**Product:** a portable CNC plasma and flame cutting gantry

**Who needs it and why**
- Small steel fabricators cut full plates by hand or send them out.
- They want a machine that two people can set up over their own table and move to the next job.

**Cutting**
- Area: 2,200 x 3,000 mm
- Travel speed: 100 mm/s; torch height: 50 mm/s over at least 80 mm
- Cut parts within ±0.5 mm over 1 m
- Carries one torch with its lead, 5 kg
- Plasma and flame are used in turn. The idle flame torch stays on board with its hoses connected, and any leaking gas must escape to the open.

**Size and mass**
- Complete machine: at most 230 kg
- No single load over 50 kg when taken down
- No piece longer than 4 m

**Must work with**
- Machine torches with a 35 mm barrel (flame torch to ISO 5172)
- The user's plasma source: start contact, and arc voltage divided 50:1
- Oxygen at 7 bar and propane at 1 bar, through 8 mm bore hoses; flashback protection to ISO 5175-1
- Single-phase 220 V, about 500 W
- The user's own stands, with M12 bolts

**Environment and safety**
- Roofed workshop or yard, 0 to 40 °C, with sparks, slag and metal dust
- The user lays the track, so it will not be perfectly parallel
- One button stops motion, gas and arc start

**Volume and cost**
- 300 machines a year
- Factory cost aim: €2,500, without the plasma source
- Processes and suppliers are open

## Design

**What the brief asks of the structure**

Cutting forces are nil, so the loads are weight, acceleration and a stalled motor. I estimate the carriage at 12.5 kg; with a 5 kg torch it puts about 172 N anywhere on the beam. The moving gantry comes to about 80 kg. Reaching 100 mm/s in 0.1 s takes 80 kg x 1 m/s² = 80 N, plus the drag of hoses and dirt.

The long axis needs 3,000 mm of cut, a 360 mm truck and 25 mm of stop at each end, or 3,410 mm. I make the rails 3,510 mm. That is under 4 m, so each rail stays in one piece and no roller crosses a joint.

**Where the electrics ride**

A cabinet on the floor would need every motor, valve and sensor cable to trail along 3 m of track. I put the electrics in a console on the near truck instead. Only the mains cord, the cutting table's earth lead, the two gas hoses and the plasma source's leads then follow the gantry.

The rails stand 2,930 mm apart. With the carriage at its far end, the drag chain's loop still stops about 140 mm short of the far cover.

**Rails and beam: two dies, no long machining**

A 100 x 40 x 3 steel tube would make a stiffer beam. It weighs 19 kg against 11 kg for my aluminium section, and needs seats machined along 3 m for guides and rack. Steel rails of my section would add about 50 kg and break the 230 kg limit.

Rails and beam are therefore 6063-T6 extrusions. Hardened 10 mm rods are laid between open lips, which are then rolled shut. The cost aim settles this: two dies serve 900 lengths a year, and ground linear guides drop out.

The beam's second moment is about 1.1 million mm⁴ without its rods. At mid-span, 172 x 2,930³ / (48 x 70,000 x 1.1 million) gives about 1.2 mm of sag, and the beam's own weight, some 34 kg with tray and chain, another 1.4 mm. Arc-voltage height control follows it in plasma cutting; in flame cutting the operator sets the height.

Each rail is bolted every 420 mm to a 100 x 100 x 4 steel tube. Held only at its ends, the near tube sags about 1 mm under some 55 kg.

**Two driven trucks**

Driving only the near truck is cheaper. Its rollers are 310 mm apart, though, so each 10 N of drag at the far rail would load them with 10 x 2,930 / 310 = 95 N. I drive both trucks from one step signal. Each is a 10 mm 6061 plate on four grooved rollers, two of them on eccentric pins that take out play.

A belt would lie open to slag, so all long travel is by C45 rack. A 20-tooth, module 1.5 pinion moves 94.2 mm a turn. Direct drive would give 0.47 mm a full step, nearly the whole ±0.5 mm, and at most 1.9 N m / 15 mm = 127 N. A 5:1 gearbox gives 0.094 mm and 1.2 x 5 x 0.9 / 0.015 = 360 N at the 318 rpm that full speed needs. At stall the force is 570 N, and the gearbox carries 8.6 N m of its 12 N m rating. Open-loop steppers, not servos, serve the cost aim.

The motor plate swings, and a 92 N spring presses the pinion into the rack. The levers of 107 and 45 mm make that 219 N at the teeth, against 570 x tan 20° = 207 N of parting force. The pivot lies on the pitch line, so the driving force cannot swing the plate.

**A far end that gives way**

A 20 K change moves the beam's end by 2,930 x 23 x 10⁻⁶ x 20 = 1.35 mm. Bolted at both ends, it would force the rollers against the rails. I bolt it fast to the near truck and let it slide lengthwise on 1 mm acetal at the far one. Four stacks of disc springs hold it with 4 x 190 = 760 N, more than the drive's 570 N. I estimate that it slips at 350 N.

**Torch height**

A 25 W gearmotor turns a Tr12 x 3 screw at 1,000 rpm, which is 50 mm/s. With an efficiency of a third it lifts with 0.17 x 2π / 0.003 / 3 = 119 N, which I rate at 115 N; ram and torch weigh about 64 N. Screw friction holds them without a brake.

The slide runs on two 12 mm rods. Only a 25 mm ram leaves the cover, through a bush and a stainless shield. A steel arm and a slit aluminium clamp hold the 35 mm barrel, and the clamp tilts 4° to set it upright.

**Gas, sparks and the idle torch**

Three valves sit on the carriage, close to the torch. Oxygen splits there, so two hoses feed three lines. Arrestors guard the fuel and preheat oxygen inlets. The cutting oxygen has its arrestor on the valve's outlet, since at the inlet the parked torch would leave the hose no room to turn. The supply hoses pass behind the electrical space in their own duct.

The idle flame torch hangs in a cup welded tight into the carriage cover. A leak leaves at the rim, outside the cover.

**Making the rest at 300 a year**

Covers are 1.5 mm DC01, laser-cut or punched, bent, welded and powder coated. Each truck cover has 0.8 mm of room round its plate, filled by a shim at each screw. Small blocks are sawn from bar and drilled in jigs; only the lifter blocks, pinion guards and clamp are milled from plate. No part needs a press tool or a mould of its own.

Rollers, motors, gearboxes, lead screw, chain, valves, controllers and supplies are bought.

**Cables and stopping**

The far motor's cable runs inside the beam. The chain carries two gas hoses, the carriage motor's cable and one multicore, each strapped to a comb at both ends.

One contact of the stop button cuts the 24 V to the motor contactor, the relays and the height controller. The other stops the cut at the controller.

**Assembly and service**

1. Roll in the rods; fit rails to tubes, and racks to rails and beam.
2. Ream the brackets' dowel holes together with their truck plates, then run the trucks on from the rail ends.
3. Build the carriage on the beam, and set the beam on the trucks.
4. Drop in the drives and tension their springs.
5. Fit chain, electrics and covers.

The connector panel is wired outside the console and then screwed on. A rear cover opens the electrical space.

**Check against the brief**

The changes called for below are not yet in the model that follows, and all of them hold up its release.

- **Area:** met in travel. There are 2,203 to 2,206 mm between the beam's limit switches and at least 3,065 mm along the rails. The first leaves only 3 mm spare, and at its console end the parked torch's hoses rub.
- **Speeds and torch load:** met by calculation, at 100 and 50 mm/s with 5 kg.
- **Height travel:** met, at least 100 mm between switches.
- **±0.5 mm:** to be tested. There are no encoders, so lost steps go unseen. The gantry is squared by running it against its front buffers, so each millimetre between the two rails' ends skews a cut by 1,000 / 2,930 = 0.34 mm over 1 m. How the user lines them up has to be worked out.
- **Total mass:** to be tested by weighing. The estimate is about 210 kg, which leaves 230 - 210 = 20 kg for these changes.
- **Single loads:** to be tested by weighing. A base tube, unbolted from its rail, is 41 kg; the beam with its carriage is estimated at 42 kg.
- **Longest piece:** met, 3,510 mm.
- **Temperature and track errors:** the sliding end allows for both, but its slip force is to be tested, and in heat, rails 3 - 1.35 = 1.65 mm too close push the far bracket into the chain tray. The tray must end sooner.
- **Torch and stands:** met, with a 35 mm clamp and 14 mm holes for M12.
- **Plasma source:** partly met, with one socket for start and 50:1 arc voltage. The plasma torch's own lead has no guide on the machine; the user must hang it. A guide of its own must carry it along the beam, clear of the signal cables; its bend radius and mass have to be worked out.
- **Gas:** partly met. The hose bores match, and all three lines have arrestors to ISO 5175-1. The pressure drop of the cutting oxygen's arrestor at full flow has still to be worked out. Tightness is to be tested.
- **Idle torch:** partly met. The torch stays connected, but propane leaving its cup's rim can sink through the open hose window 5 mm away, which must be closed round the hoses. The oxygen fork sits under the carriage cover, below that window. It must move outside the cover, where a leak can't gather; its place among the hoses has to be worked out.
- **Power:** to be tested. The two supplies can deliver 505 W between them, and then draw more from the mains; the real load has to be added up.
- **Stop button:** met by the circuit, to be proved on each machine.
- **Sparks and dust:** to be tested. The covers are guards, not seals. Cooling air can carry metal dust in through the rear cover's open slots. They need a filter, and the console's heat at 40 °C has to be worked out with it.
- **Cost:** not costed; parts and work have to be priced. Steppers, rolled-in rods and sheet parts without tools of their own serve it.

Three weak spots remain. The torch has no breakaway, so a stalled carriage can push it with 570 N, and the two trucks together with 1,140 N. A breakaway holder with a switch that stops motion, gas and arc must carry the clamp. Its weight comes off the lifter's 115 - 64 = 51 N to spare, and the switch's wiring has to be worked out, as the carriage's sockets are all taken. Over the last 10 to 20 mm of travel toward the console, the parked torch's hoses rub on the console's wall. A guide on the carriage must hold them clear, since a worn hose leaks gas; whether all three can bend within the 50 mm left between carriage cover and wall is to be tried. The pinion spring's margin is only 6 %, so it must be set shorter than its 24 mm; how far is still to be calculated.

design.py (build123d, millimetres) builds the pieces and their assembly, and ends with product, the parts list, where each made piece names the folder of its shop programs. Its other words: bodies: what moves as one, the first standing still; joins: how the copies of a body hold; joints: a tree, each at 0 in the pose drawn; flexible: thin and springy; stops: copies that meet at the end of a range; loops: pins that close a linkage; couples: gears, screws, belts and cables; cables: drawn only; order: each copy with the way it comes from, and how far; show: about six seconds of the product at work; stands: false if it is held, hung or bolted down; mounted: what a wall, door or bench holds; set: formed after fitting; prop: only held or worked on; carries: the load of its use; yearly: how many are made in a year; spec: the ratings, loads, sizes and flows of such a product; drives: what moves each axis; tools: tool points with their payload; tolerances: datums, sizes and fits that matter, by piece. Part 1 of 5:

FILE: design.py
"""Portable CNC plasma and flame cutting gantry, 2200 x 3000 mm: one gantry on its two rails.

X runs along the beam, Y along the rails. The gantry's sizes count from the console's outer wall (x),
its front wall (y) and its lower edge, the deck (z). The carriage's count from its own middle in x.
"""

from collections import namedtuple
from functools import cache
from math import acos, atan2, copysign, cos, degrees, dist, pi, radians, sin, tan

from build123d import *


UP, DOWN, LEFT, RIGHT, FRONT, BACK = (0, 0, 1), (0, 0, -1), (-1, 0, 0), (1, 0, 0), (0, -1, 0), (0, 1, 0)
ORIGIN = (0, 0, 0)
CUT = Mode.SUBTRACT

# Like holes: their mouths, the way in, size and depth; "drill", "ream" or "tap"; blind or through; countersink.
Holes = namedtuple("Holes", "mouths way d depth kind blind sink", defaults=("drill", False, 0))
# A bent sheet: the plane of its section, the corners (u, v, radius) of one face, and the thickness to their left.
Fold = namedtuple("Fold", "plane corners t")
Hose = namedtuple("Hose", "bore d")

# ---- Threads and fasteners
PITCH = {3: 0.5, 4: 0.7, 5: 0.8, 6: 1, 8: 1.25, 10: 1.5}
CLEAR = {3: 3.4, 4: 4.5, 5: 5.5, 6: 6.6, 8: 9}
CAP_HEAD = {3: (5.5, 2.5), 4: (7, 3), 5: (8.5, 4), 6: (10, 5), 8: (13, 6)}  # ISO 4762: head, key
BUTTON_HEAD = {3: (5.7, 2), 4: (7.6, 2.5), 5: (9.5, 3), 6: (10.5, 4), 8: (14, 5)}  # ISO 7380: head, key
SUNK_HEAD = 2.24  # ISO 10642: head over thread
GAS_D, GAS_PITCH = 10, 1  # M10 x 1 gas ports
LEAD_IN, DOWEL_D, DOWEL_DEPTH = 0.5, 6, 9

# ---- Rails and base
BASE_W, BASE_WALL, BASE_R = 100, 4, 8
RIVET_NUT_D, RIVET_NUT_HEAD, RIVET_NUT_L, RIVET_NUT_THREAD = 11, 14, 18, 10  # M8, countersunk
RAIL_W, RAIL_H, RAIL_WALL, RAIL_WEB = 100, 45, 3, 15
RAIL_L, RAIL_Y = 3510, -1650
NEAR_X, SPAN = 268, 2930
FAR_X = NEAR_X + SPAN
CHANNEL_W, CHANNEL_FLOOR, RACK_LEDGE = 57, 24, 29
ROD_D, RAIL_ROD_X, RAIL_ROD_Z = 10, 48, 38
OPEN_MOUTH, BEAD_W, BEAD_H = 10.4, 1, 0.5  # as extruded, the rods' grooves are open, with a bead on each lip
RAIL_BOLT_YS = [75 + 420 * i for i in range(9)]
ANCHOR_D, ANCHORS = 14, [(x, y) for x in (-25, 25) for y in (35, RAIL_L - 35)]  # for M12 bolts into the user's stands, reached through the open ends
RIDGE_X, RIDGE_T, LEDGE_T = 35.5, 6, 7
DECK = 160
RAIL_TOP = BASE_W + RAIL_H

# ---- Racks and pinions: module 1.5, 20 degrees; 94.2 mm a turn
MODULE, PRESSURE_ANGLE, BACKLASH = 1.5, 20, 0.12
TOOTH = pi * MODULE
RACK_W, RAIL_TEETH, BEAM_TEETH, TEETH_A_SCREW, RACK_SCREW_X = 15, 744, 558, 31, 5.8
RACK_START = (RAIL_L - RAIL_TEETH * TOOTH) / 2
RACK_SCREW_YS = {teeth: [(i + TEETH_A_SCREW / 2) * TOOTH for i in range(0, teeth, TEETH_A_SCREW)] for teeth in (RAIL_TEETH, BEAM_TEETH)}
PINION_TEETH, PINION_FACE, PINION_L, PINION_HUB_D, PINION_SCREW_Z = 20, 15, 30, 24, 23
PINION_R = MODULE * PINION_TEETH / 2
PINION_Z = -40  # under the face that the motor plate lies on
SHAFT_D, KEY_W, KEY_L, KEY_Z, KEY_FLOOR, KEYWAY_TO = 12, 4, 25, 3, 3.5, 7.8  # DIN 6885 key

# ---- Track rollers LFR5201-10, their pins and spacers
ROLLER_BORE, ROLLER_D, ROLLER_W, ROLLER_REACH, ROLLER_RACE_D = 12, 35, 15.9, 20.65, 18
ROLLER_DROP = DECK - BASE_W - RAIL_ROD_Z
SPACER_D, SPACER_BORE, SPACER_L = 17, 10.2, ROLLER_DROP - ROLLER_W / 2
SPACER_CHAMFER = 0.5  # it bears on the roller's inner ring only, on an eccentric pin too
PIN_D, PIN_AF, PIN_HEAD, PIN_COLLAR_D, PIN_COLLAR, PIN_PLAY = 10, 17, 5, 16, 1, 0.03
PIN_FOOT = -ROLLER_DROP - ROLLER_W / 2
PIN_SHOULDER, PIN_THREAD, PIN_TIP, ECCENTRIC = -14.5, 8, 26, 0.75

# ---- Trucks
SKIN, SKIN_PLAY = 1.5, 0.8  # all round a truck plate, for the welding and the coat of its cover; a shim fills it at each screw
SHIM_W = 16
TRUCK_L, PLATE_T = 360, 10
TRUCK_ROLLER_X, TRUCK_ROLLER_YS = RAIL_ROD_X + ROLLER_REACH, (25, 335)
SKIRT_SCREW_YS = (18, 186, 348)
Y_DRIVE_Y, DRIVE_WINDOW_D = 290, 42
Y_SWITCH_X, Y_SWITCH_HOLE_X = 20, 40
FAR_W, FAR_H, FAR_R = 190, 150, 50

# ---- Sprung drive, about its pinion's axis, with the rack toward -x
NEMA_W, NEMA_HOLES, NEMA_PILOT, MOTOR_SHAFT_D, MOTOR_L, MOTOR_FLANGE = 57, 47.14, 38.1, 8, 76, 5  # NEMA 23
NEMA_CORNERS = [(a * NEMA_HOLES / 2, b * NEMA_HOLES / 2) for a in (-1, 1) for b in (-1, 1)]
GEARBOX_L, GEAR_RATIO, SUN_SCREW_Z, MOTOR_PLUG = 50, 5, 35, (0, 35, 62)
MOTOR_SHEET, MOTOR_PLATE_T, SHOULDER_L = 4, 3.95, 4.1  # the sheet is ground, so that the shoulder screws can't clamp it
MOTOR_PLATE_W, PIVOT_Y, KEEPER_AT, SHOULDER_D = 64, 45, (3, -41), 8
KEEPER_IN, KEEPER_OUT = 2.5, 3.5  # the pinion can follow the rack 1.4 inward and 1.9 outward
SHOULDER_SCREWS = [(-PINION_R, PIVOT_Y), KEEPER_AT]  # the pivot is on the pitch line, so the driving force can't swing the plate
GUARD_W, GUARD_L, GUARD_H, GUARD_BORE, GUARD_BORE_AT = 52, 50, 29, 39, (1, 0)
GUARD_STEP_X, GUARD_STEP, GUARD_SCREWS = 1 + MODULE - PINION_R, 14.5, [(19, -19), (19, 19)]
SPRING_Y, SPRING_Z, LUG_X, LUG_W, LUG_HEEL = -62, 21, 18, 20, -6
LUG_SLOT_L, LUG_SLOT_W = 10, 7  # the lug moves across the spring's screw as the plate swings
SPRING_D, SPRING_WIRE, SPRING_COILS, SPRING_FREE, SPRING_L = 11, 1.6, 7, 32, 24  # 92 N, which is 219 N at the teeth; a stalled motor parts them with 207 N
SPRING_BLOCK_X, SPRING_BLOCK_W, SPRING_BLOCK_L, SPRING_BLOCK_H = -16, 12, 30, 28
SPRING_BLOCK_SCREWS = [(SPRING_BLOCK_X, SPRING_Y + s * 9.5) for s in (-1, 1)]

# ---- Beam, brackets and chain tray
BEAM_X, BEAM_L, BEAM_Y, BEAM_W = 208, 3050, 110, 40
BEAM_BACK = BEAM_Y + BEAM_W
# The beam is bolted fast to the near truck. On the far truck it slides lengthwise on acetal, with its slot nuts drawn up by disc springs only:
# 4 x 190 N hold it against the drive's 570 N, and it gives way to heat and to rails out of parallel at about 350 N
GLIDE_T, GLIDE_L, GLIDE_FRONT, GLIDE_SCREWS = 1, 110, 94, [(-40, 102), (40, 102)]
DISC_D, DISC_BORE, DISC_STACK, STUD_END, STUD_L = 16, 8.2, 7.4, 8, 30  # eight discs in series, 8.4 free
BEAM_SOLE = PLATE_T + GLIDE_T
BEAM_ROD_Y, BEAM_ROD_ZS, ROD_LIP = 117.5, (16, 105), 2
BEAM_RACK_Y, BEAM_RACK_Z, BEAM_RACK_X = 126.5, 90, 362
BEAM_RACK_END = BEAM_RACK_X + BEAM_TEETH * TOOTH
SLOT_MOUTH, SLOT_LIP, SLOT_W, SLOT_DEPTH, SLOT_NUT_TONGUE = 8.2, 3.5, 16, 11, 2.5  # slot 8, for M6 and M8 slot nuts
FRONT_SLOT_Z, REAR_SLOT_ZS = 44, (30, 70)
BRACKET_L, BRACKET_FOOT, BRACKET_H, BRACKET_T = 120, 60, 80, 8
BRACKET_BEAM_XS, BRACKET_FOOT_XS, BRACKET_FOOT_YS = (-45, 45), (-24, 24), (171, 197)
BRACKET_DOWELS = [(-48, 190), (48, 190)]
TRAY_X, TRAY_L, TRAYS, TRAY_BACK, TRAY_FLOOR, TRAY_TOP, TRAY_LIP = 390, 915, 3, 255, 35, 103, 82
TRAY_T, TRAY_SCREW_XS = 2, (100, TRAY_L / 2, TRAY_L - 100)

# ---- Travel, stops and limit switches
CARRIAGE_X, X_FIRST, X_TRAVEL = 1210, 490, 2220  # from buffer to buffer; 2203 to 2206 between the limit switches
X_ENDS = [(X_FIRST, -1), (X_FIRST + X_TRAVEL, 1)]
X_SWITCH_BEYOND = 12  # the switches trip 7 to 8.5 before the buffers
X_SWITCH_XS = [x + side * X_SWITCH_BEYOND for x, side in X_ENDS]
X_RANGE = [x - CARRIAGE_X for x, _ in X_ENDS]
STOP_T, BUFFER_D, BUFFER_L, BUFFER_STUD = 3, 20, 20, 10
RAIL_STOP_W, RAIL_STOP_L, RAIL_STOP_H, RAIL_BUFFER_Z, RAIL_STOP_SCREW_Y, RAIL_STOP_INSET = 88, 60, 37, 24, 42, 2
Y_MARGIN = RAIL_STOP_INSET + STOP_T + BUFFER_L
Y_RANGE = [RAIL_Y + Y_MARGIN, RAIL_Y + RAIL_L - Y_MARGIN - TRUCK_L]
BEAM_STOP_Y, BEAM_STOP_W, BEAM_STOP_L, BEAM_STOP_H, BEAM_BUFFER_DROP, BEAM_STOP_SCREW_XS = 143, 20, 45, 32, 21, (23, 37)
STRIKER_W, STRIKER_H, STRIKER_L, STRIKER_Z, STRIKER_SCREW_XS = 30, 16, 58, BEAM_SOLE - BEAM_BUFFER_DROP, (-7, 7)
BEAM_STOP_GAP = STRIKER_W / 2 + BUFFER_L
SWITCH_L, SWITCH_W, SWITCH_H, SWITCH_SEAT, SWITCH_SCREWS = 30, 18, 10, 6, (-8, 8)
Z_RANGE = [-90, 14]  # from ring to ring; 100 between the limit switches

# ---- Carriage
COVER_W, COVER_FRONT, COVER_BACK, COVER_TOP, COVER_BOTTOM = 160, 13, 268, 268, -38
COVER_STEPS = ((95, 114), (166, 183))  # (y, z) over the beam and over the tray
CARRIAGE_BACK = BEAM_ROD_Y - ROLLER_DROP
CARRIAGE_FACE = CARRIAGE_BACK - PLATE_T
SIDE_PLAY, CARRIAGE_TAPER, CARRIAGE_TAPER_Z = 0.1, 2.5, 170  # the plate tapers clear of the cover's welded corners; lower down the sides are free, and spring
CARRIAGE_HALF = COVER_W / 2 - SKIN - SIDE_PLAY
CARRIAGE_BOTTOM, CARRIAGE_TOP, CARRIAGE_ROLLER_XS = -36, 262, (-55, 55)
CARRIAGE_ROLLER_ZS = (BEAM_ROD_ZS[0] - ROLLER_REACH, BEAM_ROD_ZS[1] + ROLLER_REACH)
COVER_SCREW_ZS = (-27, 67, 155)
X_DRIVE_Y = BEAM_RACK_Y + RACK_W - MODULE + PINION_R
SHELF_TOP, SHELF_NECK, SHELF_SCREW_XS = 131, 70, (-28, 0, 28)
JUNCTION_X, JUNCTION_Z, JUNCTION_W, JUNCTION_H, JUNCTION_T, JUNCTION_ENTRY_Z = 52, 226, 40, 52, 22, 243
JUNCTION_SCREWS = [(JUNCTION_X + s * 14, JUNCTION_Z - JUNCTION_H / 2 - 5) for s in (-1, 1)]

# ---- Lifter
BLOCK_HALF, BLOCK_FRONT, BLOCK_BACK, BLOCK_T, TONGUE_HALF, BLOCK_R = 71, 20, 70, 15, 33, 3.5
LOW_BLOCK_Z, BLOCK_SCREW_XS, BLOCK_DOWEL_XS = CARRIAGE_BOTTOM, (-22, 22), (-11, 11)
SLIP, SEAT_DEPTH = 0.02, 12  # a sliding seat's clearance; rods and ram bush stop on the floors of their seats
SEAT_FLOOR = BLOCK_T - SEAT_DEPTH
SLIDE_H, SLIDE_BACK, RING_H, RING_D = 35, 74, 10, 24
SLIDE_Z = LOW_BLOCK_Z + BLOCK_T + RING_H - Z_RANGE[0]
TOP_BLOCK_Z = SLIDE_Z + Z_RANGE[1] + SLIDE_H + RING_H
LIFT_ROD_D, LIFT_RODS = 12, [(-56, 50), (56, 50)]
LIFT_ROD_L = TOP_BLOCK_Z + SEAT_DEPTH - LOW_BLOCK_Z - SEAT_FLOOR - 0.5  # the upper block comes down on the screw's bearing
BUSHING_D, BUSHING_L, BUSHING_SEAT, BUSHING_DEPTH, BUSHING_RELIEF_D = 21, 30, 21.01, 33, 16  # LM12UU in an H7 seat, between a shoulder and a circlip
CIRCLIP_T, CIRCLIP_GROOVE_D, CIRCLIP_GROOVE_W = 1, 22, 1.1  # DIN 472 21 x 1
CIRCLIP_Z = SLIDE_H - BUSHING_DEPTH + BUSHING_L + 0.05
LEAD_SCREW_AT, LEAD_SCREW_D, LEAD = (-28, 50), 12, 3  # Tr12 x 3
SCREW_TURNED_OVER = (-LEAD_SCREW_AT[0], LEAD_SCREW_AT[1])
BEARING_BORE, BEARING_RACE_D, BEARING_D, BEARING_W, BEARING_SEAT, BEARING_RELIEF_D = 8, 12.5, 22, 7, 22.01, 17  # 608, pressed on the screw, in an H7 seat
NUT_D, NUT_FLANGE = 18, 5
NUT_SCREWS = [(LEAD_SCREW_AT[0], LEAD_SCREW_AT[1] + s * 14) for s in (-1, 1)]
COUPLING_Z, COUPLING_L, COUPLING_SCREW_ZS = TOP_BLOCK_Z + BLOCK_T + 1.5, 25, (5, 20)
MOUNT_Z, MOUNT_W, MOUNT_H, MOUNT_FRONT, MOUNT_SCREW_Z, MOUNT_SCREW_XS = 182, 76, 32, 26, 204, (-57, 1)
GEARMOTOR_D, GEARMOTOR_L, GEARMOTOR_PILOT = 42, 78, 22
GEARMOTOR_SCREWS = [(17.5 * cos(radians(a)), 17.5 * sin(radians(a))) for a in (45, 135, 225, 315)]
Z_SWITCHES = [(28, LOW_BLOCK_Z + BLOCK_T + RING_H + 2), (28, TOP_BLOCK_Z - RING_H - 2)]  # they trip 1 to 2 before the stop rings
TRIP_W, TRIP_FRONT, TRIP_DEPTH, TRIP_R = 48, 64, 5.5, 6  # a switch answers before an edge reaches its middle, so both edges of the slide are set back there
SHIELD_T, SHIELD_SCREWS = 1, [(-44, 29), (44, 29)]

# ---- Ram and torch clamp
RAM_AT, RAM_D, RAM_BUSH_D, RAM_RELIEF_D = (0, 40), 25, 28, 26
RAM_SCREWS = [(RAM_AT[0], RAM_AT[1] + s * 6.5) for s in (-1, 1)]
ARM_W, ARM_T, ARM_TOP, ARM_FRONT, ARM_BACK = 20, 15, -54, -8, 54
RAM_L = SLIDE_Z + SEAT_DEPTH - ARM_TOP
KNUCKLE_Y, TORCH_Y, TORCH_D = 4, -29, 35  # for machine torches of 35 mm
CLAMP_W, CLAMP_BACK, CLAMP_FRONT, CLAMP_SCREW_Y, CLAMP_SLIT, FORK_PLAY = 42, 12, -58, -52, 2, 0.06
FORK_R, KNUCKLE_GAP = 4.5, 0.5  # the gap between the arm's flat end and the fork's floor shuts at 4 degrees

# ---- Drag chain, 40 x 60 inside
LINK, LINK_W, LINK_H, CHEEK, CROSSBAR, LINK_PIN_D, LINK_PLAY, LINK_ANGLE = 68, 80, 50, 10, 28, 20, 0.25, 50
LINKS, RESTING_LINKS, CLOSING_PIVOT, CHAIN_R, CHAIN_Y, CHEEK_REACH = 39, 17, 28, 82, 200, 52
CHAIN_FIXED = (480, TRAY_FLOOR + LINK_H / 2)
CHAIN_TOP_Z, CHAIN_MOVING_X = CHAIN_FIXED[1] + 2 * CHAIN_R, 130
CHAIN_END_L, CHAIN_END_T, CHAIN_SCREW_X, CHAIN_SCREW_YS = 46, 4, 36, (-18, 18)
COMB_X, COMB_L, COMB_T, COMB_TOP, COMB_YS = -24, 18, 4, -6.5, (-24, -8, 8, 24)  # the strain relief of each end bracket
COMB_TOOTH_W, COMB_HEAD_W, COMB_TIE_D = 6, 10, 1
CHAIN_ARM_T, CHAIN_ARM_XS, CHAIN_ARM_SCREW_XS, CHAIN_ARM_SCREW_Z = 4, (36, 74), (45, 65), 220

# ---- Gas valves on the carriage cover: cutting oxygen, preheat oxygen, fuel. A long torch rises between the last two outlets.
VALVE_XS, VALVE_Y, VALVE_W, VALVE_L, VALVE_H, COIL_H = (-58, -26, 26), 43, 30, 42, 28, 30
PLUG_Y, PLUG_TOP = 29, 48
VALVE_SCREWS = [(-10, -11), (10, 11)]
# Arrestors: on the cutting oxygen's outlet, as the parked torch is in the way at its inlet, and on the inlets of the two gases that the torch mixes
ARRESTORS, ARRESTOR_D, ARRESTOR_L = [(VALVE_XS[0], FRONT), (VALVE_XS[1], BACK), (VALVE_XS[2], BACK)], 20, 48
TORCH_HOSE, SUPPLY_HOSE = Hose(6, 10), Hose(8, 13)
TAIL_HEX, BARB_L, BARB_ROOT, BARB_CREST = 14, 26, 0.4, 1  # root and crest over the hose's bore
GAS_STUD, GAS_BORE = 7, 4
FERRULE_L, FERRULE_WALL, FERRULE_CRIMP = 22, 1, 0.5  # crimped, it squeezes the hose's wall by a third over the barbs
HOSE_WINDOW = (-28, 70, 165, 242)  # x from, to, y from, to
COIL_GROMMET = (60, 72)
Y_PIECE_AT, Y_PIECE_W, Y_BRANCH = (54, 206, CHAIN_TOP_Z), 12, 9

# ---- Flame torch, stowed in a cup in the carriage cover
CUP_AT, CUP_D, CUP_L, CUP_RIM = (-54, 198), 42, 88, 3
CUP_Z = COVER_TOP + CUP_RIM - CUP_L
HEAD_FLATS, HEAD_D, HEAD_H, BRANCH_Z, BRANCH_R, INLET_LEAN, WHEEL_LEAN = 36, 34, 28, 16, 9, 28, 42
BARREL_L, NOZZLE_NUT_L, NOZZLE_L = 62, 10, 14
TORCH_INLET_ANGLES, TORCH_INLET_L, TORCH_WHEEL_ANGLES, UNION_NUT_H = (155, 205, 255), 32, (95, 20, 310), 10

# ---- Plate probe: it senses when the plasma torch's cap touches the work
PROBE_AT, PROBE_SIZE, PROBE_SOCKET_AT, PROBE_SOCKET_D, PROBE_SOCKET_L = (64, 60), (20, 44, 13), (69, 77.5), 8, 14
PROBE_SCREWS = [(PROBE_AT[0] - 4, PROBE_AT[1] + s * 16) for s in (-1, 1)]

# ---- Console
CONSOLE_W, CONSOLE_H, SLOPE = 360, 313, 32
CHIN_Z, NOSE_POINT, NOSE_R, LIP_Z, LIP_Y, LIP_R, BROW_R = 119, -150, 26, 271, 408, 20, 20
BROW_Y = NOSE_POINT + (CONSOLE_H - CHIN_Z) / tan(radians(SLOPE))
PANEL_RUN = 220  # from the nose's point up the slope to the controller's middle
PANEL = Plane((CONSOLE_W / 2, NOSE_POINT + PANEL_RUN * cos(radians(SLOPE)), CHIN_Z + PANEL_RUN * sin(radians(SLOPE))),
              RIGHT, (0, -sin(radians(SLOPE)), cos(radians(SLOPE))))
LOUVRE_L, LOUVRE_W, LOUVRE_H = 76, 12, 3
LOUVRE_YS, LOUVRE_Z, LOUVRE_PITCH, LOUVRE_ROWS = (127, 263), 169, 20, 4
STOP_BUTTON_AT, INLET_AT, CORD_GRIP_AT, SOCKET_AT, ROCKER_AT = (193, 274), (208, 76), (162, 76), (125, 76), (79, 76)
STOP_STROKE, CORD_GRIP_HOLE_D, HEIGHT_CABLE_D, NOTCH_GAP = 4, 13, 8, 1.5
STOP_HOLE_D, INLET_CUT, GROMMET_HOLE_D, SOCKET_HOLE_D, ROCKER_CUT = 22.3, (27.5, 32), 12, 16.2, (22, 30)
INLET_SCREW_ZS = (INLET_AT[1] - 22, INLET_AT[1] + 22)
PILLARS, PILLAR_L = [(y, z) for y in (45, 240) for z in (28, 121)], 60
CONNECTOR_AT, CONNECTOR_PANEL, CONNECTOR_WINDOW = (142.5, 74.5), (215, 113), (176, 92)
PANEL_EARTH, PANEL_STUD_L = (180, 104), 10
GLANDS, SHELL_EARTH = [(176, 60), (236, 60)], (16, TRUCK_L, 150)
SERVICE_AT, SERVICE_W, SERVICE_H, SERVICE_LAP, CLINCH_D = (180, 94), 300, 144, 18, 5.4
SERVICE_SCREWS = [(SERVICE_AT[0] + a * (SERVICE_W / 2 - 8), SERVICE_AT[1] + b * (SERVICE_H / 2 - 8)) for a in (-1, 1) for b in (-1, 1)]
DUCT_X, DUCT_L, DUCT_W, DUCT_H, DUCT_Z, DUCT_R = 5, 280, 40, 80, 212, 3

# ---- Controller, on the slope: F2100 type
BEZEL_W, BEZEL_H, BEZEL_T, CASE_W, CASE_H, CASE_DEPTH = 298, 202, 6, 268, 170, 48
BEZEL_SCREWS = [(a * 141, b * 93) for a in (-1, 1) for b in (-1, 1)]
SCREEN_AT, SCREEN_W, SCREEN_H, RECESS = (-44, 27), 158, 93, 2.5
CONTROLLER_PLUG_XS, CONTROLLER_PLUG_Y = (-30, 40), 55
KEY_SIZE, KEY_STEP, KEY_XS, KEY_TOP, SIDE_KEY_X = 14, 18.8, (62, 81, 100), 65, 122
KEY_YS = [KEY_TOP - KEY_STEP * i for i in range(8)]
F_KEY_XS, F_KEY_YS = [-109 + 20 * i for i in range(8)], (-49, -69)

# ---- Height controller, lying on the console
THC_AT, THC_W, THC_L, THC_H, THC_FOOT, THC_LEAN = (165, 172), 245, 175, 74, 5, 14
THC_FACE = Plane((0, THC_H / 2 * tan(radians(THC_LEAN)), THC_FOOT + THC_H / 2), RIGHT, (0, -cos(radians(THC_LEAN)), sin(radians(THC_LEAN))))
THC_LID, THC_SOCKET = 1, (0, THC_L + 14, 46)
THC_DISPLAYS, THC_KNOBS = [(-75, 18), (-75, -13)], [(-20, 14), (12, 27), (12, -4), (44, 14)]
MANUAL_AT, MANUAL_SIZE, MANUAL_TURN = (169, 238), (140, 195, 12), -13
TIE_AT, TIE_W, TIE_H = (160, 136, 333), 20, 50  # round the coil of its cable

# ---- Electrics in the console
CHASSIS_T, CHASSIS_X, CHASSIS_FOOT, CHASSIS_YS, CHASSIS_TOP = 2, SKIN + PILLAR_L, 30, (20, 356), 215
CHASSIS_FACE = CHASSIS_X + CHASSIS_T
CHASSIS_SCREWS = [(42, y) for y in (70, 215, 344)]
MOTOR_SUPPLY_AT, MOTOR_SUPPLY_SIZE = (128, 122), (115, 215, 30)
MOTOR_SUPPLY_SCREWS = [(a * 25, b * 75) for a in (-1, 1) for b in (-1, 1)]
LOGIC_SUPPLY_AT, LOGIC_SUPPLY_SIZE, LOGIC_SUPPLY_SCREWS = (135, 98), (97, 159, 30), [(0, -39), (0, 39)]
DRIVER_YS, DRIVER_Z, DRIVER_SIZE, DRIVER_SCREWS = (264, 301, 338), 149, (118, 34, 75.5), (-56, 56)
CONTACTOR_AT, CONTACTOR_SIZE, CONTACTOR_SCREWS = (185, 190), (36, 50, 50), (-31, 31)
FILTER_AT, FILTER_SIZE, FILTER_SCREWS = (110, 158), (36, 64, 30), (-38, 38)
CHASSIS_GROMMETS, EARTH_STUD = [(243, 52), (262, 70), (306, 70), (338, 70)], (232, 165)
CHASSIS_OUTER_NUTS = [(y, DRIVER_Z + v) for y in DRIVER_YS for v in DRIVER_SCREWS] + [(CONTACTOR_AT[0] + v, CONTACTOR_AT[1]) for v in CONTACTOR_SCREWS]
CHASSIS_INNER_NUTS = [(FILTER_AT[0] + v, FILTER_AT[1]) for v in FILTER_SCREWS]
EAR_T, TERMINAL_H = 3, 18
BOARD_AT, BOARD_W, BOARD_L, BOARD_T, BOARD_LIFT, STRIP_H = (133, 302), 110, 90, 2, 10, 9
BOARD_SCREWS = [(a * (BOARD_W / 2 - 5), b * (BOARD_L / 2 - 5)) for a in (-1, 1) for b in (-1, 1)]
# Keyed sockets of the relay board: middle (x, y) and poles.
TERMINALS = {"supply": (-39, -39, 2), "stop": (-25, -39, 4), "contactor": (49, -24, 2), "controller": (14.5, -39, 16),
             "height": (-45, 4, 16), "plasma": (-34, 39, 4), "limits": (-11, 39, 6), "carriage": (23, 39, 11)}

# ---- Sections of the bent sheets
HOOD = Fold(Plane.YZ, [(TRUCK_L, 0, 0), (TRUCK_L, LIP_Z, SKIN), (LIP_Y, LIP_Z, LIP_R), (LIP_Y, CONSOLE_H, LIP_R), (BROW_Y, CONSOLE_H, BROW_R),
                       (NOSE_POINT, CHIN_Z, NOSE_R), (0, CHIN_Z, SKIN), (0, 0, 0)], SKIN)
FAR_HOOD = Fold(Plane.YZ, [(TRUCK_L, 0, 0), (TRUCK_L, FAR_H, FAR_R), (0, FAR_H, FAR_R), (0, 0, 0)], SKIN)
CARRIAGE_HOOD = Fold(Plane.YZ, [(COVER_BACK, COVER_STEPS[1][1], 0), (COVER_BACK, COVER_TOP, 2 * SKIN), (COVER_FRONT, COVER_TOP, 2 * SKIN),
                                (COVER_FRONT, COVER_BOTTOM, 0)], SKIN)
TRAY = Fold(Plane.YZ, [(BEAM_BACK, TRAY_LIP, 0), (BEAM_BACK, TRAY_FLOOR - TRAY_T, 2 * TRAY_T), (TRAY_BACK, TRAY_FLOOR - TRAY_T, 2 * TRAY_T),
                       (TRAY_BACK, TRAY_TOP, 0)], TRAY_T)
MOTOR_SHEET_Z = MOTOR_PLATE_T - MOTOR_SHEET
MOTOR_PLATE = Fold(Plane.XZ, [(-MOTOR_PLATE_W / 2, MOTOR_SHEET_Z, 0), (LUG_X, MOTOR_SHEET_Z, 2 * MOTOR_SHEET), (LUG_X, SPRING_Z + LUG_W / 2, 0)], MOTOR_SHEET)
RAIL_STOP = Fold(Plane.YZ, [(0, RAIL_STOP_H, 0), (0, 0, 2 * STOP_T), (RAIL_STOP_L, 0, 0)], STOP_T)
CHAIN_ARM_Z = CHAIN_TOP_Z - LINK_H / 2 - CHAIN_ARM_T
CHAIN_ARM = Fold(Plane.YZ, [(CARRIAGE_BACK, CHAIN_ARM_SCREW_Z + 9, 0), (CARRIAGE_BACK, CHAIN_ARM_Z, 2 * CHAIN_ARM_T),
                            (CHAIN_Y + LINK_W / 2, CHAIN_ARM_Z, 0)], CHAIN_ARM_T)
MOTOR_MOUNT = Fold(Plane.YZ, [(MOUNT_FRONT, MOUNT_Z, 0), (CARRIAGE_FACE, MOUNT_Z, 2 * STOP_T), (CARRIAGE_FACE, MOUNT_Z + MOUNT_H, 0)], STOP_T)
CHASSIS = Fold(Plane.XZ, [(CHASSIS_FOOT, PLATE_T, 0), (CHASSIS_FACE, PLATE_T, 2 * CHASSIS_T), (CHASSIS_FACE, CHASSIS_TOP, 0)], CHASSIS_T)

# ---- Drilled holes
BASE_HOLES = [Holes([(0, y, BASE_W) for y in RAIL_BOLT_YS], DOWN, RIVET_NUT_D, BASE_WALL, sink=RIVET_NUT_HEAD),
              Holes([(x, y, 0) for x, y in ANCHORS], UP, ANCHOR_D, BASE_WALL)]
RAIL_STOP_SCREWS = [(s * RIDGE_X, y, RAIL_H) for y in (RAIL_STOP_INSET + RAIL_STOP_SCREW_Y, RAIL_L - RAIL_STOP_INSET - RAIL_STOP_SCREW_Y) for s in (-1, 1)]
RAIL_HOLES = [
    Holes([(0, y, CHANNEL_FLOOR) for y in RAIL_BOLT_YS], DOWN, CLEAR[8], CHANNEL_FLOOR),
    Holes([(RACK_SCREW_X - CHANNEL_W / 2, RACK_START + y, RACK_LEDGE) for y in RACK_SCREW_YS[RAIL_TEETH]], DOWN, 4, LEDGE_T, "tap"),
    Holes(RAIL_STOP_SCREWS, DOWN, 5, RIDGE_T, "tap")]
BEAM_SOLE_T = REAR_SLOT_ZS[0] - SLOT_W / 2 - BEAM_SOLE
BEAM_HOLES = [
    Holes([(BEAM_RACK_X + x, BEAM_RACK_Y + RACK_SCREW_X, BEAM_RACK_Z) for x in RACK_SCREW_YS[BEAM_TEETH]], DOWN, 4, LEDGE_T, "tap"),
    Holes([(x + s * (BEAM_STOP_GAP + u), BEAM_STOP_Y, BEAM_SOLE) for x, s in X_ENDS for u in BEAM_STOP_SCREW_XS], UP, 5, BEAM_SOLE_T, "tap"),
    Holes([(x + u, BEAM_STOP_Y, BEAM_SOLE) for x in X_SWITCH_XS for u in SWITCH_SCREWS], UP, 3, BEAM_SOLE_T, "tap")]
RACK_HOLES = {teeth: Holes([(RACK_SCREW_X, y, RACK_W) for y in ys], DOWN, CLEAR[4], RACK_W, sink=4 * SUNK_HEAD) for teeth, ys in RACK_SCREW_YS.items()}
PINION_HOLES = [Holes([(PINION_HUB_D / 2, 0, PINION_SCREW_Z)], LEFT, 4, PINION_HUB_D / 2 - KEYWAY_TO + 1, "tap")]
BRACKET_HOLES = [
    Holes([(x, BEAM_BACK, z) for x in BRACKET_BEAM_XS for z in REAR_SLOT_ZS], BACK, CLEAR[8], BRACKET_T),
    Holes([(x, y, PLATE_T) for x in BRACKET_FOOT_XS for y in BRACKET_FOOT_YS], UP, CLEAR[8], BRACKET_T),
    Holes([(x, y, PLATE_T) for x, y in BRACKET_DOWELS], UP, 6.02, BRACKET_T, "ream", sink=7)]
MOTOR_PLATE_HOLES = [Holes([(x, y, 0) for x, y in NEMA_CORNERS], UP, CLEAR[4], MOTOR_PLATE_T, sink=4 * SUNK_HEAD),
                     Holes([(*SHOULDER_SCREWS[0], MOTOR_PLATE_T)], DOWN, SHOULDER_D + 0.03, MOTOR_PLATE_T, "ream")]
SPRING_BLOCK_HOLES = [Holes([(x, y, SPRING_BLOCK_H) for x, y in SPRING_BLOCK_SCREWS], DOWN, CLEAR[5], SPRING_BLOCK_H),
                      Holes([(SPRING_BLOCK_X + SPRING_BLOCK_W / 2, SPRING_Y, SPRING_Z)], LEFT, 6, SPRING_BLOCK_W, "tap")]
BEAM_STOP_HOLES = [Holes([(0, 0, -BEAM_BUFFER_DROP)], RIGHT, 6, BUFFER_STUD + 2, "tap", True),
                   Holes([(x, 0, -BEAM_STOP_H) for x in BEAM_STOP_SCREW_XS], UP, CLEAR[5], BEAM_STOP_H, sink=5 * SUNK_HEAD)]
GUARD_HOLES = [Holes([(x, y, 0) for x, y in GUARD_SCREWS], UP, 4, 12, "tap", True)]
STRIKER_HOLES = [Holes([(x, CARRIAGE_BACK, STRIKER_Z) for x in STRIKER_SCREW_XS], BACK, 5, 12, "tap", True)]
RAM_HOLES = [Holes([(0, y - RAM_AT[1], z) for _, y in RAM_SCREWS], way, 5, 14, "tap", True) for z, way in ((0, UP), (RAM_L, DOWN))]
ARM_MIDDLE = ARM_TOP - ARM_T / 2
ARM_HOLES = [Holes([(x, y, ARM_TOP - ARM_T) for x, y in RAM_SCREWS], UP, CLEAR[5], ARM_T, sink=5 * SUNK_HEAD),
             Holes([(ARM_W / 2, KNUCKLE_Y, ARM_MIDDLE)], LEFT, 8.2, ARM_W)]
CLAMP_HOLES = [Holes([(CLAMP_W / 2, KNUCKLE_Y, ARM_MIDDLE)], LEFT, 8.2, CLAMP_W),
               Holes([(CLAMP_W / 2, CLAMP_SCREW_Y, ARM_MIDDLE)], LEFT, CLEAR[5], (CLAMP_W - CLAMP_SLIT) / 2),
               Holes([(-CLAMP_W / 2, CLAMP_SCREW_Y, ARM_MIDDLE)], RIGHT, 5, (CLAMP_W - CLAMP_SLIT) / 2, "tap")]
END_BLOCK_HOLES = [Holes([(x, CARRIAGE_FACE, BLOCK_T / 2) for x in BLOCK_SCREW_XS], FRONT, 5, 12, "tap", True),
                   *[Holes([(copysign(BLOCK_HALF, x), y, BLOCK_T / 2)], (-copysign(1, x), 0, 0), 5, BLOCK_HALF - abs(x) - 4, "tap") for x, y in LIFT_RODS]]
LOWER_BLOCK_HOLES = [Holes([(x, y, BLOCK_T) for x, y in SHIELD_SCREWS], DOWN, 4, BLOCK_T, "tap"),
                     Holes([(x, CARRIAGE_FACE, BLOCK_T / 2) for x in BLOCK_DOWEL_XS], FRONT, 6.02, 10, "ream", True, sink=7)]
SLIDE_HOLES = [Holes([(x, y, 0) for x, y in RAM_SCREWS], UP, CLEAR[5], SLIDE_H - SEAT_DEPTH),
               Holes([(-x, y, 0) for x, y in NUT_SCREWS], UP, 4, 10, "tap", True)]
SHELF_HOLES = [
    Holes([(x, CARRIAGE_BACK, SHELF_TOP - PLATE_T / 2) for x in SHELF_SCREW_XS], BACK, 5, 12, "tap", True),
    Holes([(-y, X_DRIVE_Y + x, SHELF_TOP) for x, y in GUARD_SCREWS], DOWN, CLEAR[4], PLATE_T, sink=4 * SUNK_HEAD),
    Holes([(-y, X_DRIVE_Y + x, SHELF_TOP) for x, y in SHOULDER_SCREWS], DOWN, 6, PLATE_T, "tap"),
    Holes([(-y, X_DRIVE_Y + x, SHELF_TOP) for x, y in SPRING_BLOCK_SCREWS], DOWN, 5, PLATE_T, "tap")]
CARRIAGE_HOLES = [
    Holes([(x, CARRIAGE_BACK, z) for x in CARRIAGE_ROLLER_XS for z in CARRIAGE_ROLLER_ZS], FRONT, PIN_D, PLATE_T, "ream", sink=PIN_D + 2 * LEAD_IN),
    Holes([(x, CARRIAGE_FACE, SHELF_TOP - PLATE_T / 2) for x in SHELF_SCREW_XS], BACK, CLEAR[5], PLATE_T, sink=5 * SUNK_HEAD),
    Holes([(x, CARRIAGE_FACE, z + BLOCK_T / 2) for x in BLOCK_SCREW_XS for z in (LOW_BLOCK_Z, TOP_BLOCK_Z)]
          + [(x, CARRIAGE_FACE, STRIKER_Z) for x in STRIKER_SCREW_XS], BACK, CLEAR[5], PLATE_T),
    Holes([(x, CARRIAGE_FACE, MOUNT_SCREW_Z) for x in MOUNT_SCREW_XS]
          + [(x, CARRIAGE_FACE, CHAIN_ARM_SCREW_Z) for x in CHAIN_ARM_SCREW_XS], BACK, 5, PLATE_T, "tap"),
    Holes([(x + u, CARRIAGE_FACE, z) for x, z in Z_SWITCHES for u in SWITCH_SCREWS]
          + [(x, CARRIAGE_FACE, z) for x, z in JUNCTION_SCREWS + PROBE_SCREWS], BACK, 3, PLATE_T, "tap"),
    Holes([(x, CARRIAGE_FACE, LOW_BLOCK_Z + BLOCK_T / 2) for x in BLOCK_DOWEL_XS], BACK, 5.98, PLATE_T, "ream", sink=7),
    *[Holes([(s * CARRIAGE_HALF, CARRIAGE_FACE + PLATE_T / 2, z) for z in COVER_SCREW_ZS], (-s, 0, 0), 4, 10, "tap", True) for s in (-1, 1)]]
TRUCK_HOLES = [
    Holes([(s * TRUCK_ROLLER_X, y, 0) for s in (-1, 1) for y in TRUCK_ROLLER_YS], UP, PIN_D, PLATE_T, "ream", sink=PIN_D + 2 * LEAD_IN),
    Holes([(x, y, PLATE_T) for x, y in GLIDE_SCREWS], DOWN, 4, PLATE_T, "tap"),
    Holes([(x, Y_DRIVE_Y + y, PLATE_T) for x, y in GUARD_SCREWS], DOWN, CLEAR[4], PLATE_T, sink=4 * SUNK_HEAD),
    Holes([(x, Y_DRIVE_Y + y, PLATE_T) for x, y in SHOULDER_SCREWS], DOWN, 6, PLATE_T, "tap"),
    Holes([(x, Y_DRIVE_Y + y, PLATE_T) for x, y in SPRING_BLOCK_SCREWS], DOWN, 5, PLATE_T, "tap")]
NEAR_BRACKET_HOLES, FAR_BRACKET_HOLES = ([
    Holes([(x, y + back, PLATE_T) for x in BRACKET_FOOT_XS for y in BRACKET_FOOT_YS], DOWN, 8, PLATE_T, "tap"),
    Holes([(x, y + back, PLATE_T) for x, y in BRACKET_DOWELS], DOWN, 5.98, PLATE_T, "ream", sink=7)] for back in (0, GLIDE_T))
NEAR_EDGES = (SKIN + SKIN_PLAY - NEAR_X, CONSOLE_W - SKIN - SKIN_PLAY - NEAR_X)
FAR_EDGES = (SKIN + SKIN_PLAY - FAR_W / 2, FAR_W / 2 - SKIN - SKIN_PLAY)
FAR_INNER_SCREW_YS = SKIRT_SCREW_YS[2:]
NEAR_TRUCK_HOLES = TRUCK_HOLES + NEAR_BRACKET_HOLES + [
    Holes([(Y_SWITCH_HOLE_X, y, PLATE_T) for y in TRUCK_ROLLER_YS], DOWN, 6, PLATE_T, sink=7),  # for the limit switches' leads
    *[Holes([(x, y, PLATE_T / 2) for y in SKIRT_SCREW_YS], way, 4, 10, "tap", True) for x, way in zip(NEAR_EDGES, (RIGHT, LEFT))],
    Holes([(Y_SWITCH_X, y + v, PLATE_T) for y in TRUCK_ROLLER_YS for v in SWITCH_SCREWS]
          + [(BOARD_AT[0] + x - NEAR_X, BOARD_AT[1] + y, PLATE_T) for x, y in BOARD_SCREWS], DOWN, 3, PLATE_T, "tap"),
    Holes([(MOTOR_SUPPLY_AT[0] + x - NEAR_X, MOTOR_SUPPLY_AT[1] + y, PLATE_T) for x, y in MOTOR_SUPPLY_SCREWS], DOWN, CLEAR[4], PLATE_T),
    Holes([(x - NEAR_X, y, PLATE_T) for x, y in CHASSIS_SCREWS], DOWN, 5, PLATE_T, "tap")]
FAR_TRUCK_HOLES = TRUCK_HOLES + FAR_BRACKET_HOLES + [
    Holes([(x, y, PLATE_T / 2) for y in ys], way, 4, 10, "tap", True) for x, way, ys in zip(FAR_EDGES, (RIGHT, LEFT), (FAR_INNER_SCREW_YS, SKIRT_SCREW_YS))]


# ---------------------------------------------------------------- Features

def facing(at, way):
    """The place at a point, with its z along a way."""
    return Plane(at, z_dir=way).location


def block(x0, x1, y0, y1, z0, z1, mode=Mode.ADD):
    with Locations(((x0 + x1) / 2, (y0 + y1) / 2, (z0 + z1) / 2)):
        Box(abs(x1 - x0), abs(y1 - y0), abs(z1 - z0), mode=mode)


def pegs(points, way, d, length, mode=Mode.ADD):
    """Cylinders that start at the points and run along a way."""
    with Locations(*[facing(p, way) for p in points]):
        Cylinder(d / 2, length, align=(Align.CENTER, Align.CENTER, Align.MIN), mode=mode)


def disc(d, z0, z1, mode=Mode.ADD, at=(0, 0)):
    pegs([(*at, z0)], UP, d, z1 - z0, mode)


def cones(points, way, d0, d1, length, mode=Mode.ADD):
    with Locations(*[facing(p, way) for p in points]):
        Cone(d0 / 2, d1 / 2, length, align=(Align.CENTER, Align.CENTER, Align.MIN), mode=mode)


def hexagon(flats, z0, z1, mode=Mode.ADD, at=(0, 0)):
    with BuildSketch(Plane.XY.offset(z0)) as outline:
        with Locations(at):
            RegularPolygon(flats / 2, 6, major_radius=False)
    extrude(outline.sketch, z1 - z0, mode=mode)


def pad(plane, at, width, height, radius, amount, mode=Mode.ADD):
    """A rounded rectangle on a plane, extruded."""
    with BuildSketch(plane) as outline:
        with Locations(at):
            RectangleRounded(width, height, radius)
    extrude(outline.sketch, amount, mode=mode)


def slab(plane, outline, start, end, mode=Mode.ADD):
    """A flat outline laid on a plane, and extruded between two distances from it."""
    extrude(plane.offset(start) * outline, end - start, dir=plane.z_dir, mode=mode)


def seat(at, d, top, depth):
    """A bore from a top face, with its lead-in."""
    disc(d, top - depth, top, CUT, at)
    cones([(*at, top)], DOWN, d + 2 * LEAD_IN, d, LEAD_IN, CUT)


def drill_point(d):
    return d / 2 / tan(radians(59))


def drill(table):
    """Cuts a table of holes. A blind thread is drilled three pitches deeper, a blind reamed hole 0.5."""
    for row in table:
        pegs(row.mouths, row.way, row.d, row.depth, CUT)
        if row.blind:
            core, depth = (row.d - PITCH[row.d], row.depth + 3 * PITCH[row.d]) if row.kind == "tap" else (round(row.d) - 0.2, row.depth + 0.5)
            pegs(row.mouths, row.way, core, depth, CUT)
            cones([Vector(p) + Vector(row.way) * depth for p in row.mouths], row.way, core, 0, drill_point(core), CUT)
        if row.sink:
            cones(row.mouths, row.way, row.sink, row.d, (row.sink - row.d) / 2, CUT)


def bends_of(fold, inset=0):
    """Start, middle and end of each bend, and its angle, on the layer that lies an inset inside the sheet."""
    bends = []
    for before, (u, v, radius), after in zip(fold.corners, fold.corners[1:], fold.corners[2:]):
        corner = Vector(u, v)
        into, out = (corner - Vector(before[:2])).normalized(), (Vector(after[:2]) - corner).normalized()
        angle = atan2(into.cross(out).Z, into.dot(out))
        left = Vector(-into.Y, into.X)
        centre = corner - into * radius * tan(abs(angle) / 2) + left * copysign(radius, angle)
        spoke = left * (inset - copysign(radius, angle))
        bends.append((*[centre + spoke.rotate(Axis.Z, degrees(angle) * part) for part in (0, 0.5, 1)], degrees(angle)))
    return bends


def fold_line(fold, inset=0):
    """The straights and arcs of one layer of a bent sheet."""
    ends = []
    for tip, a, b in ((0, 0, 1), (-1, -2, -1)):
        run = (Vector(fold.corners[b][:2]) - Vector(fold.corners[a][:2])).normalized()
        ends.append(Vector(fold.corners[tip][:2]) + Vector(-run.Y, run.X) * inset)
    with BuildLine() as layer:
        last = ends[0]
        for start, middle, end, _ in bends_of(fold, inset):
            Line(last, start)
            ThreePointArc(start, middle, end)
            last = end
        Line(last, ends[1])
    return layer.line, ends


def bent_sheet(fold, start, end):
    """A bent sheet between two distances from the plane of its section."""
    (face, face_ends), (back, back_ends) = fold_line(fold), fold_line(fold, fold.t)
    with BuildSketch() as section:
        with BuildLine():
            add([face, back])
            for a, b in zip(face_ends, back_ends):
                Line(a, b)
        make_face()
    slab(fold.plane, section.sketch, start, end)


def side_outline(fold):
    """The flat side that closes a hood."""
    line, ends = fold_line(fold)
    with BuildSketch() as outline:
        with BuildLine():
            add(line)
            Line(*ends)
        make_face()
    return outline.sketch


def rounded_polygon(corners, radius):
    with BuildSketch() as outline:
        Polygon(*corners, align=None)
        fillet(outline.vertices(), radius)
    return outline.sketch


# ---------------------------------------------------------------- Rails and beam

def make_base_tube():
    with BuildPart() as tube:
        pad(Plane.XZ, (0, BASE_W / 2), BASE_W, BASE_W, BASE_R, -RAIL_L)
        pad(Plane.XZ, (0, BASE_W / 2), BASE_W - 2 * BASE_WALL, BASE_W - 2 * BASE_WALL, BASE_R - BASE_WALL, -RAIL_L, CUT)
        drill(BASE_HOLES)
    return tube.part


def open_lips(section, grooves):
    """A section as it is extruded. Each groove is the place of a rod, with x toward its mouth; the beads are rolled down over the rod once it lies there."""
    mouth, top = OPEN_MOUTH / 2, ROD_LIP + BEAD_H
    with BuildSketch() as extruded:
        add(section)
        with Locations(*grooves):
            with Locations((ROD_LIP, 0)):
                Rectangle(2 * BEAD_H, OPEN_MOUTH + 2 * BEAD_W)
            Polygon((0, -ROD_D / 2), (top, -mouth), (top, mouth), (0, ROD_D / 2), align=None, mode=CUT)
    return extruded.sketch


def open_rail_section():
    return open_lips(rail_section(), [Pos(s * RAIL_ROD_X, RAIL_ROD_Z) * Rot(Z=90 - 90 * s) for s in (-1, 1)])


def open_beam_section():
    return open_lips(beam_section(), [Pos(BEAM_ROD_Y, z) * Rot(Z=turn) for z, turn in zip(BEAM_ROD_ZS, (-90, 90))])

def rail_section():
    half, bank, wall = RAIL_W / 2, CHANNEL_W / 2, RAIL_WALL
    floor, ledge, ridge = CHANNEL_FLOOR - 3.5, RACK_LEDGE - LEDGE_T, RAIL_H - RIDGE_T
    right = [(half, 0), (half, RAIL_H - 1.5), (half - 1.5, RAIL_H), (bank, RAIL_H), (bank, RACK_LEDGE), (15, RACK_LEDGE), (13, CHANNEL_FLOOR)]
    outside = rounded_polygon(right + [(-x, z) for x, z in right[::-1]], 0.5)
    hollow = rounded_polygon([(RAIL_WEB / 2, wall), (half - wall, wall), (half - wall, 29), (42, 31), (39.5, 35), (39.5, ridge), (bank + wall, ridge),
                              (bank + wall, ledge), (15, ledge), (13, floor), (RAIL_WEB / 2, floor)], 1)  # beside the solid web that the bolts clamp
    with BuildSketch() as section:
        add(outside)
        add([hollow, hollow.mirror(Plane.YZ)], mode=CUT)
        with Locations((-RAIL_ROD_X, RAIL_ROD_Z), (RAIL_ROD_X, RAIL_ROD_Z)):
            Circle(ROD_D / 2, mode=CUT)
        with Locations((-42, RAIL_H), (42, RAIL_H)):
            Circle(1.2, mode=CUT)  # where the lip is rolled onto the rod
    return section.sketch


def drilled_rail(section):
    with BuildPart() as rail:
        slab(Plane.XZ, section, -RAIL_L, 0)
        drill(RAIL_HOLES)
    return rail.part


def make_rail():
    return drilled_rail(rail_section())


def guide_rod(d, length):
    with BuildPart() as rod:
        disc(d, 0, length)
    return rod.part


def make_rail_rod():
    return guide_rod(ROD_D, RAIL_L)


def make_beam_rod():
    return guide_rod(ROD_D, BEAM_L)


def toothed_bar(count):
    """A rack; each end is half a gap, so that a further length butts at the pitch."""
    flank, length = tan(radians(PRESSURE_ANGLE)), count * TOOTH
    root, root_half, tip_half = RACK_W - 2.25 * MODULE, TOOTH / 4 + 1.25 * MODULE * flank, TOOTH / 4 - MODULE * flank
    tooth = [(root, -root_half), (RACK_W, -tip_half), (RACK_W, tip_half), (root, root_half)]
    teeth = [(x, (i + 0.5) * TOOTH + y) for i in range(count) for x, y in tooth]
    with BuildPart() as rack:
        with BuildSketch():
            Polygon((0, 0), (root, 0), *teeth, (root, length), (0, length), align=None)
        extrude(amount=RACK_W)
        drill([RACK_HOLES[count]])
    return rack.part


def make_rail_rack():
    return toothed_bar(RAIL_TEETH)


def make_beam_rack():
    return toothed_bar(BEAM_TEETH)


def beam_section():
    low, high = BEAM_ROD_ZS[0] - ROD_LIP, BEAM_ROD_ZS[1] + ROD_LIP
    slots = [(BEAM_Y, 1, FRONT_SLOT_Z), *[(BEAM_BACK, -1, z) for z in REAR_SLOT_ZS]]
    wall, roof = RAIL_WALL, BEAM_RACK_Z - LEDGE_T
    with BuildSketch() as hollow:
        Polygon((BEAM_Y + wall, 25), (BEAM_RACK_Y, 25), (BEAM_RACK_Y, 18), (BEAM_RACK_Y + 4, 15), (BEAM_BACK - SLOT_DEPTH - wall, 15),
                (BEAM_BACK - SLOT_DEPTH - wall, 25), (BEAM_BACK - wall, 25), (BEAM_BACK - wall, REAR_SLOT_ZS[1]),
                (BEAM_BACK - SLOT_DEPTH - wall, REAR_SLOT_ZS[1]), (BEAM_BACK - SLOT_DEPTH - wall, roof), (BEAM_RACK_Y - 4, roof),
                (BEAM_RACK_Y - 4, 96), (BEAM_Y + wall, 96), align=None)
        with Locations(*[(y, z) for y, _, z in slots]):
            Rectangle(2 * (SLOT_DEPTH + wall), SLOT_W + 2 * wall, mode=CUT)
        fillet(hollow.vertices(), 1)
    with BuildSketch() as section:
        Polygon((BEAM_Y, low), (BEAM_RACK_Y, low), (BEAM_RACK_Y + 2, BEAM_SOLE), (BEAM_BACK, BEAM_SOLE), (BEAM_BACK, BEAM_RACK_Z),
                (BEAM_RACK_Y - 0.5, BEAM_RACK_Z), (BEAM_RACK_Y - 0.5, high), (BEAM_Y, high), align=None)
        for y, inward, z in slots:
            with Locations((y, z)):
                Rectangle(2 * SLOT_DEPTH, SLOT_MOUTH, mode=CUT)
            with Locations((y + inward * (SLOT_LIP + SLOT_DEPTH) / 2, z)):
                Rectangle(SLOT_DEPTH - SLOT_LIP, SLOT_W, mode=CUT)
        fillet(section.vertices(), 0.5)
        add(hollow.sketch, mode=CUT)
        with Locations(*[(BEAM_ROD_Y, z) for z in BEAM_ROD_ZS]):
            Circle(ROD_D / 2, mode=CUT)
        with Locations((BEAM_Y, low + 9), (BEAM_Y, high - 9)):
            Circle(0.8, mode=CUT)  # where the lip is rolled onto the rod
    return section.sketch


def drilled_beam(section):
    with BuildPart() as beam:
        slab(Plane.YZ, section, BEAM_X, BEAM_X + BEAM_L)
        drill(BEAM_HOLES)
    return beam.part


def make_beam():
    return drilled_beam(beam_section())


def make_beam_bracket():
    with BuildPart() as bracket:
        block(-BRACKET_L / 2, BRACKET_L / 2, BEAM_BACK, BEAM_BACK + BRACKET_FOOT, PLATE_T, PLATE_T + BRACKET_T)
        block(-BRACKET_L / 2, BRACKET_L / 2, BEAM_BACK, BEAM_BACK + BRACKET_T, PLATE_T, PLATE_T + BRACKET_H)
        drill(BRACKET_HOLES)
    return bracket.part


def make_beam_pad():
    """The beam's ends lie on these."""
    with BuildPart() as sole:
        pad(Plane.XY, (0, (GLIDE_FRONT + BEAM_BACK - 1) / 2), GLIDE_L, BEAM_BACK - 1 - GLIDE_FRONT, 3, GLIDE_T)
        pegs([(x, y, 0) for x, y in GLIDE_SCREWS], UP, CLEAR[4], GLIDE_T, CUT)
    return sole.part


def make_bracket_liner():
    """Lies between the beam's back and the far bracket."""
    with BuildPart() as liner:
        pad(Plane.XZ, (0, sum(REAR_SLOT_ZS) / 2), BRACKET_L, BRACKET_H - 4, 3, GLIDE_T)
        pegs([(x, 0, z) for x in BRACKET_BEAM_XS for z in REAR_SLOT_ZS], FRONT, CLEAR[8], GLIDE_T, CUT)
    return liner.part


def make_chain_tray():
    with BuildPart() as tray:
        bent_sheet(TRAY, 0, TRAY_L)  # three lengths for the brake
        pegs([(x, BEAM_BACK, REAR_SLOT_ZS[1]) for x in TRAY_SCREW_XS], BACK, CLEAR[6], TRAY_T, CUT)
        pegs([(CHAIN_FIXED[0] - CHAIN_SCREW_X - TRAY_X, CHAIN_Y + y, TRAY_FLOOR) for y in CHAIN_SCREW_YS], DOWN, CLEAR[5], TRAY_T, CUT)
    return tray.part


def make_rail_stop():
    """Its upright carries the buffer, and its foot is the cam that the limit switch senses."""
    with BuildPart() as stop:
        bent_sheet(RAIL_STOP, -RAIL_STOP_W / 2, RAIL_STOP_W / 2)
        fillet(stop.edges().filter_by(Axis.Y).group_by(Axis.Z)[-1] + stop.edges().filter_by(Axis.Z).group_by(Axis.Y)[-1], 5)
        pegs([(s * RIDGE_X, RAIL_STOP_SCREW_Y, 0) for s in (-1, 1)], UP, CLEAR[5], STOP_T, CUT)
        pegs([(0, 0, RAIL_BUFFER_Z)], BACK, CLEAR[6], STOP_T, CUT)
    return stop.part


def make_beam_stop():
    """A solid block, since it must hold a stalled drive."""
    with BuildPart() as stop:
        block(0, BEAM_STOP_L, -BEAM_STOP_W / 2, BEAM_STOP_W / 2, -BEAM_STOP_H, 0)
        drill(BEAM_STOP_HOLES)
    return stop.part


# ---------------------------------------------------------------- Trucks and drives

def truck_plate(edges):
    pad(Plane.XY, (sum(edges) / 2, TRUCK_L / 2), edges[1] - edges[0], TRUCK_L - 2 * (SKIN + SKIN_PLAY), 3, PLATE_T)
    disc(DRIVE_WINDOW_D, 0, PLATE_T, CUT, (0, Y_DRIVE_Y))


def make_near_truck_plate():
    with BuildPart() as plate:
        truck_plate(NEAR_EDGES)
        drill(NEAR_TRUCK_HOLES)
    return plate.part


def make_far_truck_plate():
    with BuildPart() as plate:
        truck_plate(FAR_EDGES)
        drill(FAR_TRUCK_HOLES)
    return plate.part


def guard_outline():
    with BuildSketch() as outline:
        RectangleRounded(GUARD_W, GUARD_L, 5)
    return outline.sketch


def make_pinion_guard():
    """Shuts the pinion in against fingers and slag; the rack passes through its step. It is fitted turned over."""
    with BuildPart() as guard:
        slab(Plane.XY, guard_outline(), 0, GUARD_H)
        seat(GUARD_BORE_AT, GUARD_BORE, GUARD_H, GUARD_H)
        block(-GUARD_W, GUARD_STEP_X, -GUARD_L, GUARD_L, GUARD_H - GUARD_STEP, GUARD_H, CUT)
        drill(GUARD_HOLES)
    return guard.part


def roller_pin(offset):
    """The shank is on the axis; head and roller seat stand an offset beside it."""
    with BuildPart() as pin:
        disc(ROLLER_BORE, PIN_FOOT, PIN_SHOULDER, at=(offset, 0))
        chamfer(pin.edges().sort_by(Axis.Z)[-1], 0.2)
        disc(PIN_D - PIN_PLAY, PIN_SHOULDER, PIN_THREAD)
        disc(PIN_D, PIN_THREAD, PIN_TIP)
        chamfer(pin.edges().sort_by(Axis.Z)[-1], 1)
        disc(PIN_COLLAR_D, PIN_FOOT - PIN_COLLAR, PIN_FOOT, at=(offset, 0))
        hexagon(PIN_AF, PIN_FOOT - PIN_COLLAR - PIN_HEAD, PIN_FOOT - PIN_COLLAR, at=(offset, 0))
    return pin.part


def make_roller_pin():
    return roller_pin(0)


def make_eccentric_pin():
    return roller_pin(ECCENTRIC)


def make_roller_spacer():
    with BuildPart() as spacer:
        disc(SPACER_D, 0, SPACER_L)
        chamfer(spacer.edges().sort_by(Axis.Z)[0], SPACER_CHAMFER)
        disc(SPACER_BORE, 0, SPACER_L, CUT)
    return spacer.part


def pinion_outline():
    base, root, tip = PINION_R * cos(radians(PRESSURE_ANGLE)), PINION_R - 1.25 * MODULE, PINION_R + MODULE

    def involute(r):
        return tan(acos(base / r)) - acos(base / r) if r > base else 0

    def flank(r, tooth, side):
        angle = 2 * pi * tooth / PINION_TEETH + side * ((TOOTH / 2 - BACKLASH) / (2 * PINION_R) + involute(PINION_R) - involute(r))
        return r * cos(angle), r * sin(angle)

    with BuildSketch() as outline:
        with BuildLine():
            for i in range(PINION_TEETH):
                for side in (-1, 1):
                    Line(flank(root, i, side), flank(base, i, side))
                    Spline(*[flank(base + (tip - base) * k / 4, i, side) for k in range(5)])
                ThreePointArc(*[flank(tip, i, side) for side in (-1, 0, 1)])
                ThreePointArc(flank(root, i, 1), flank(root, i + 0.5, 0), flank(root, i + 1, -1))
        make_face()
    return outline.sketch
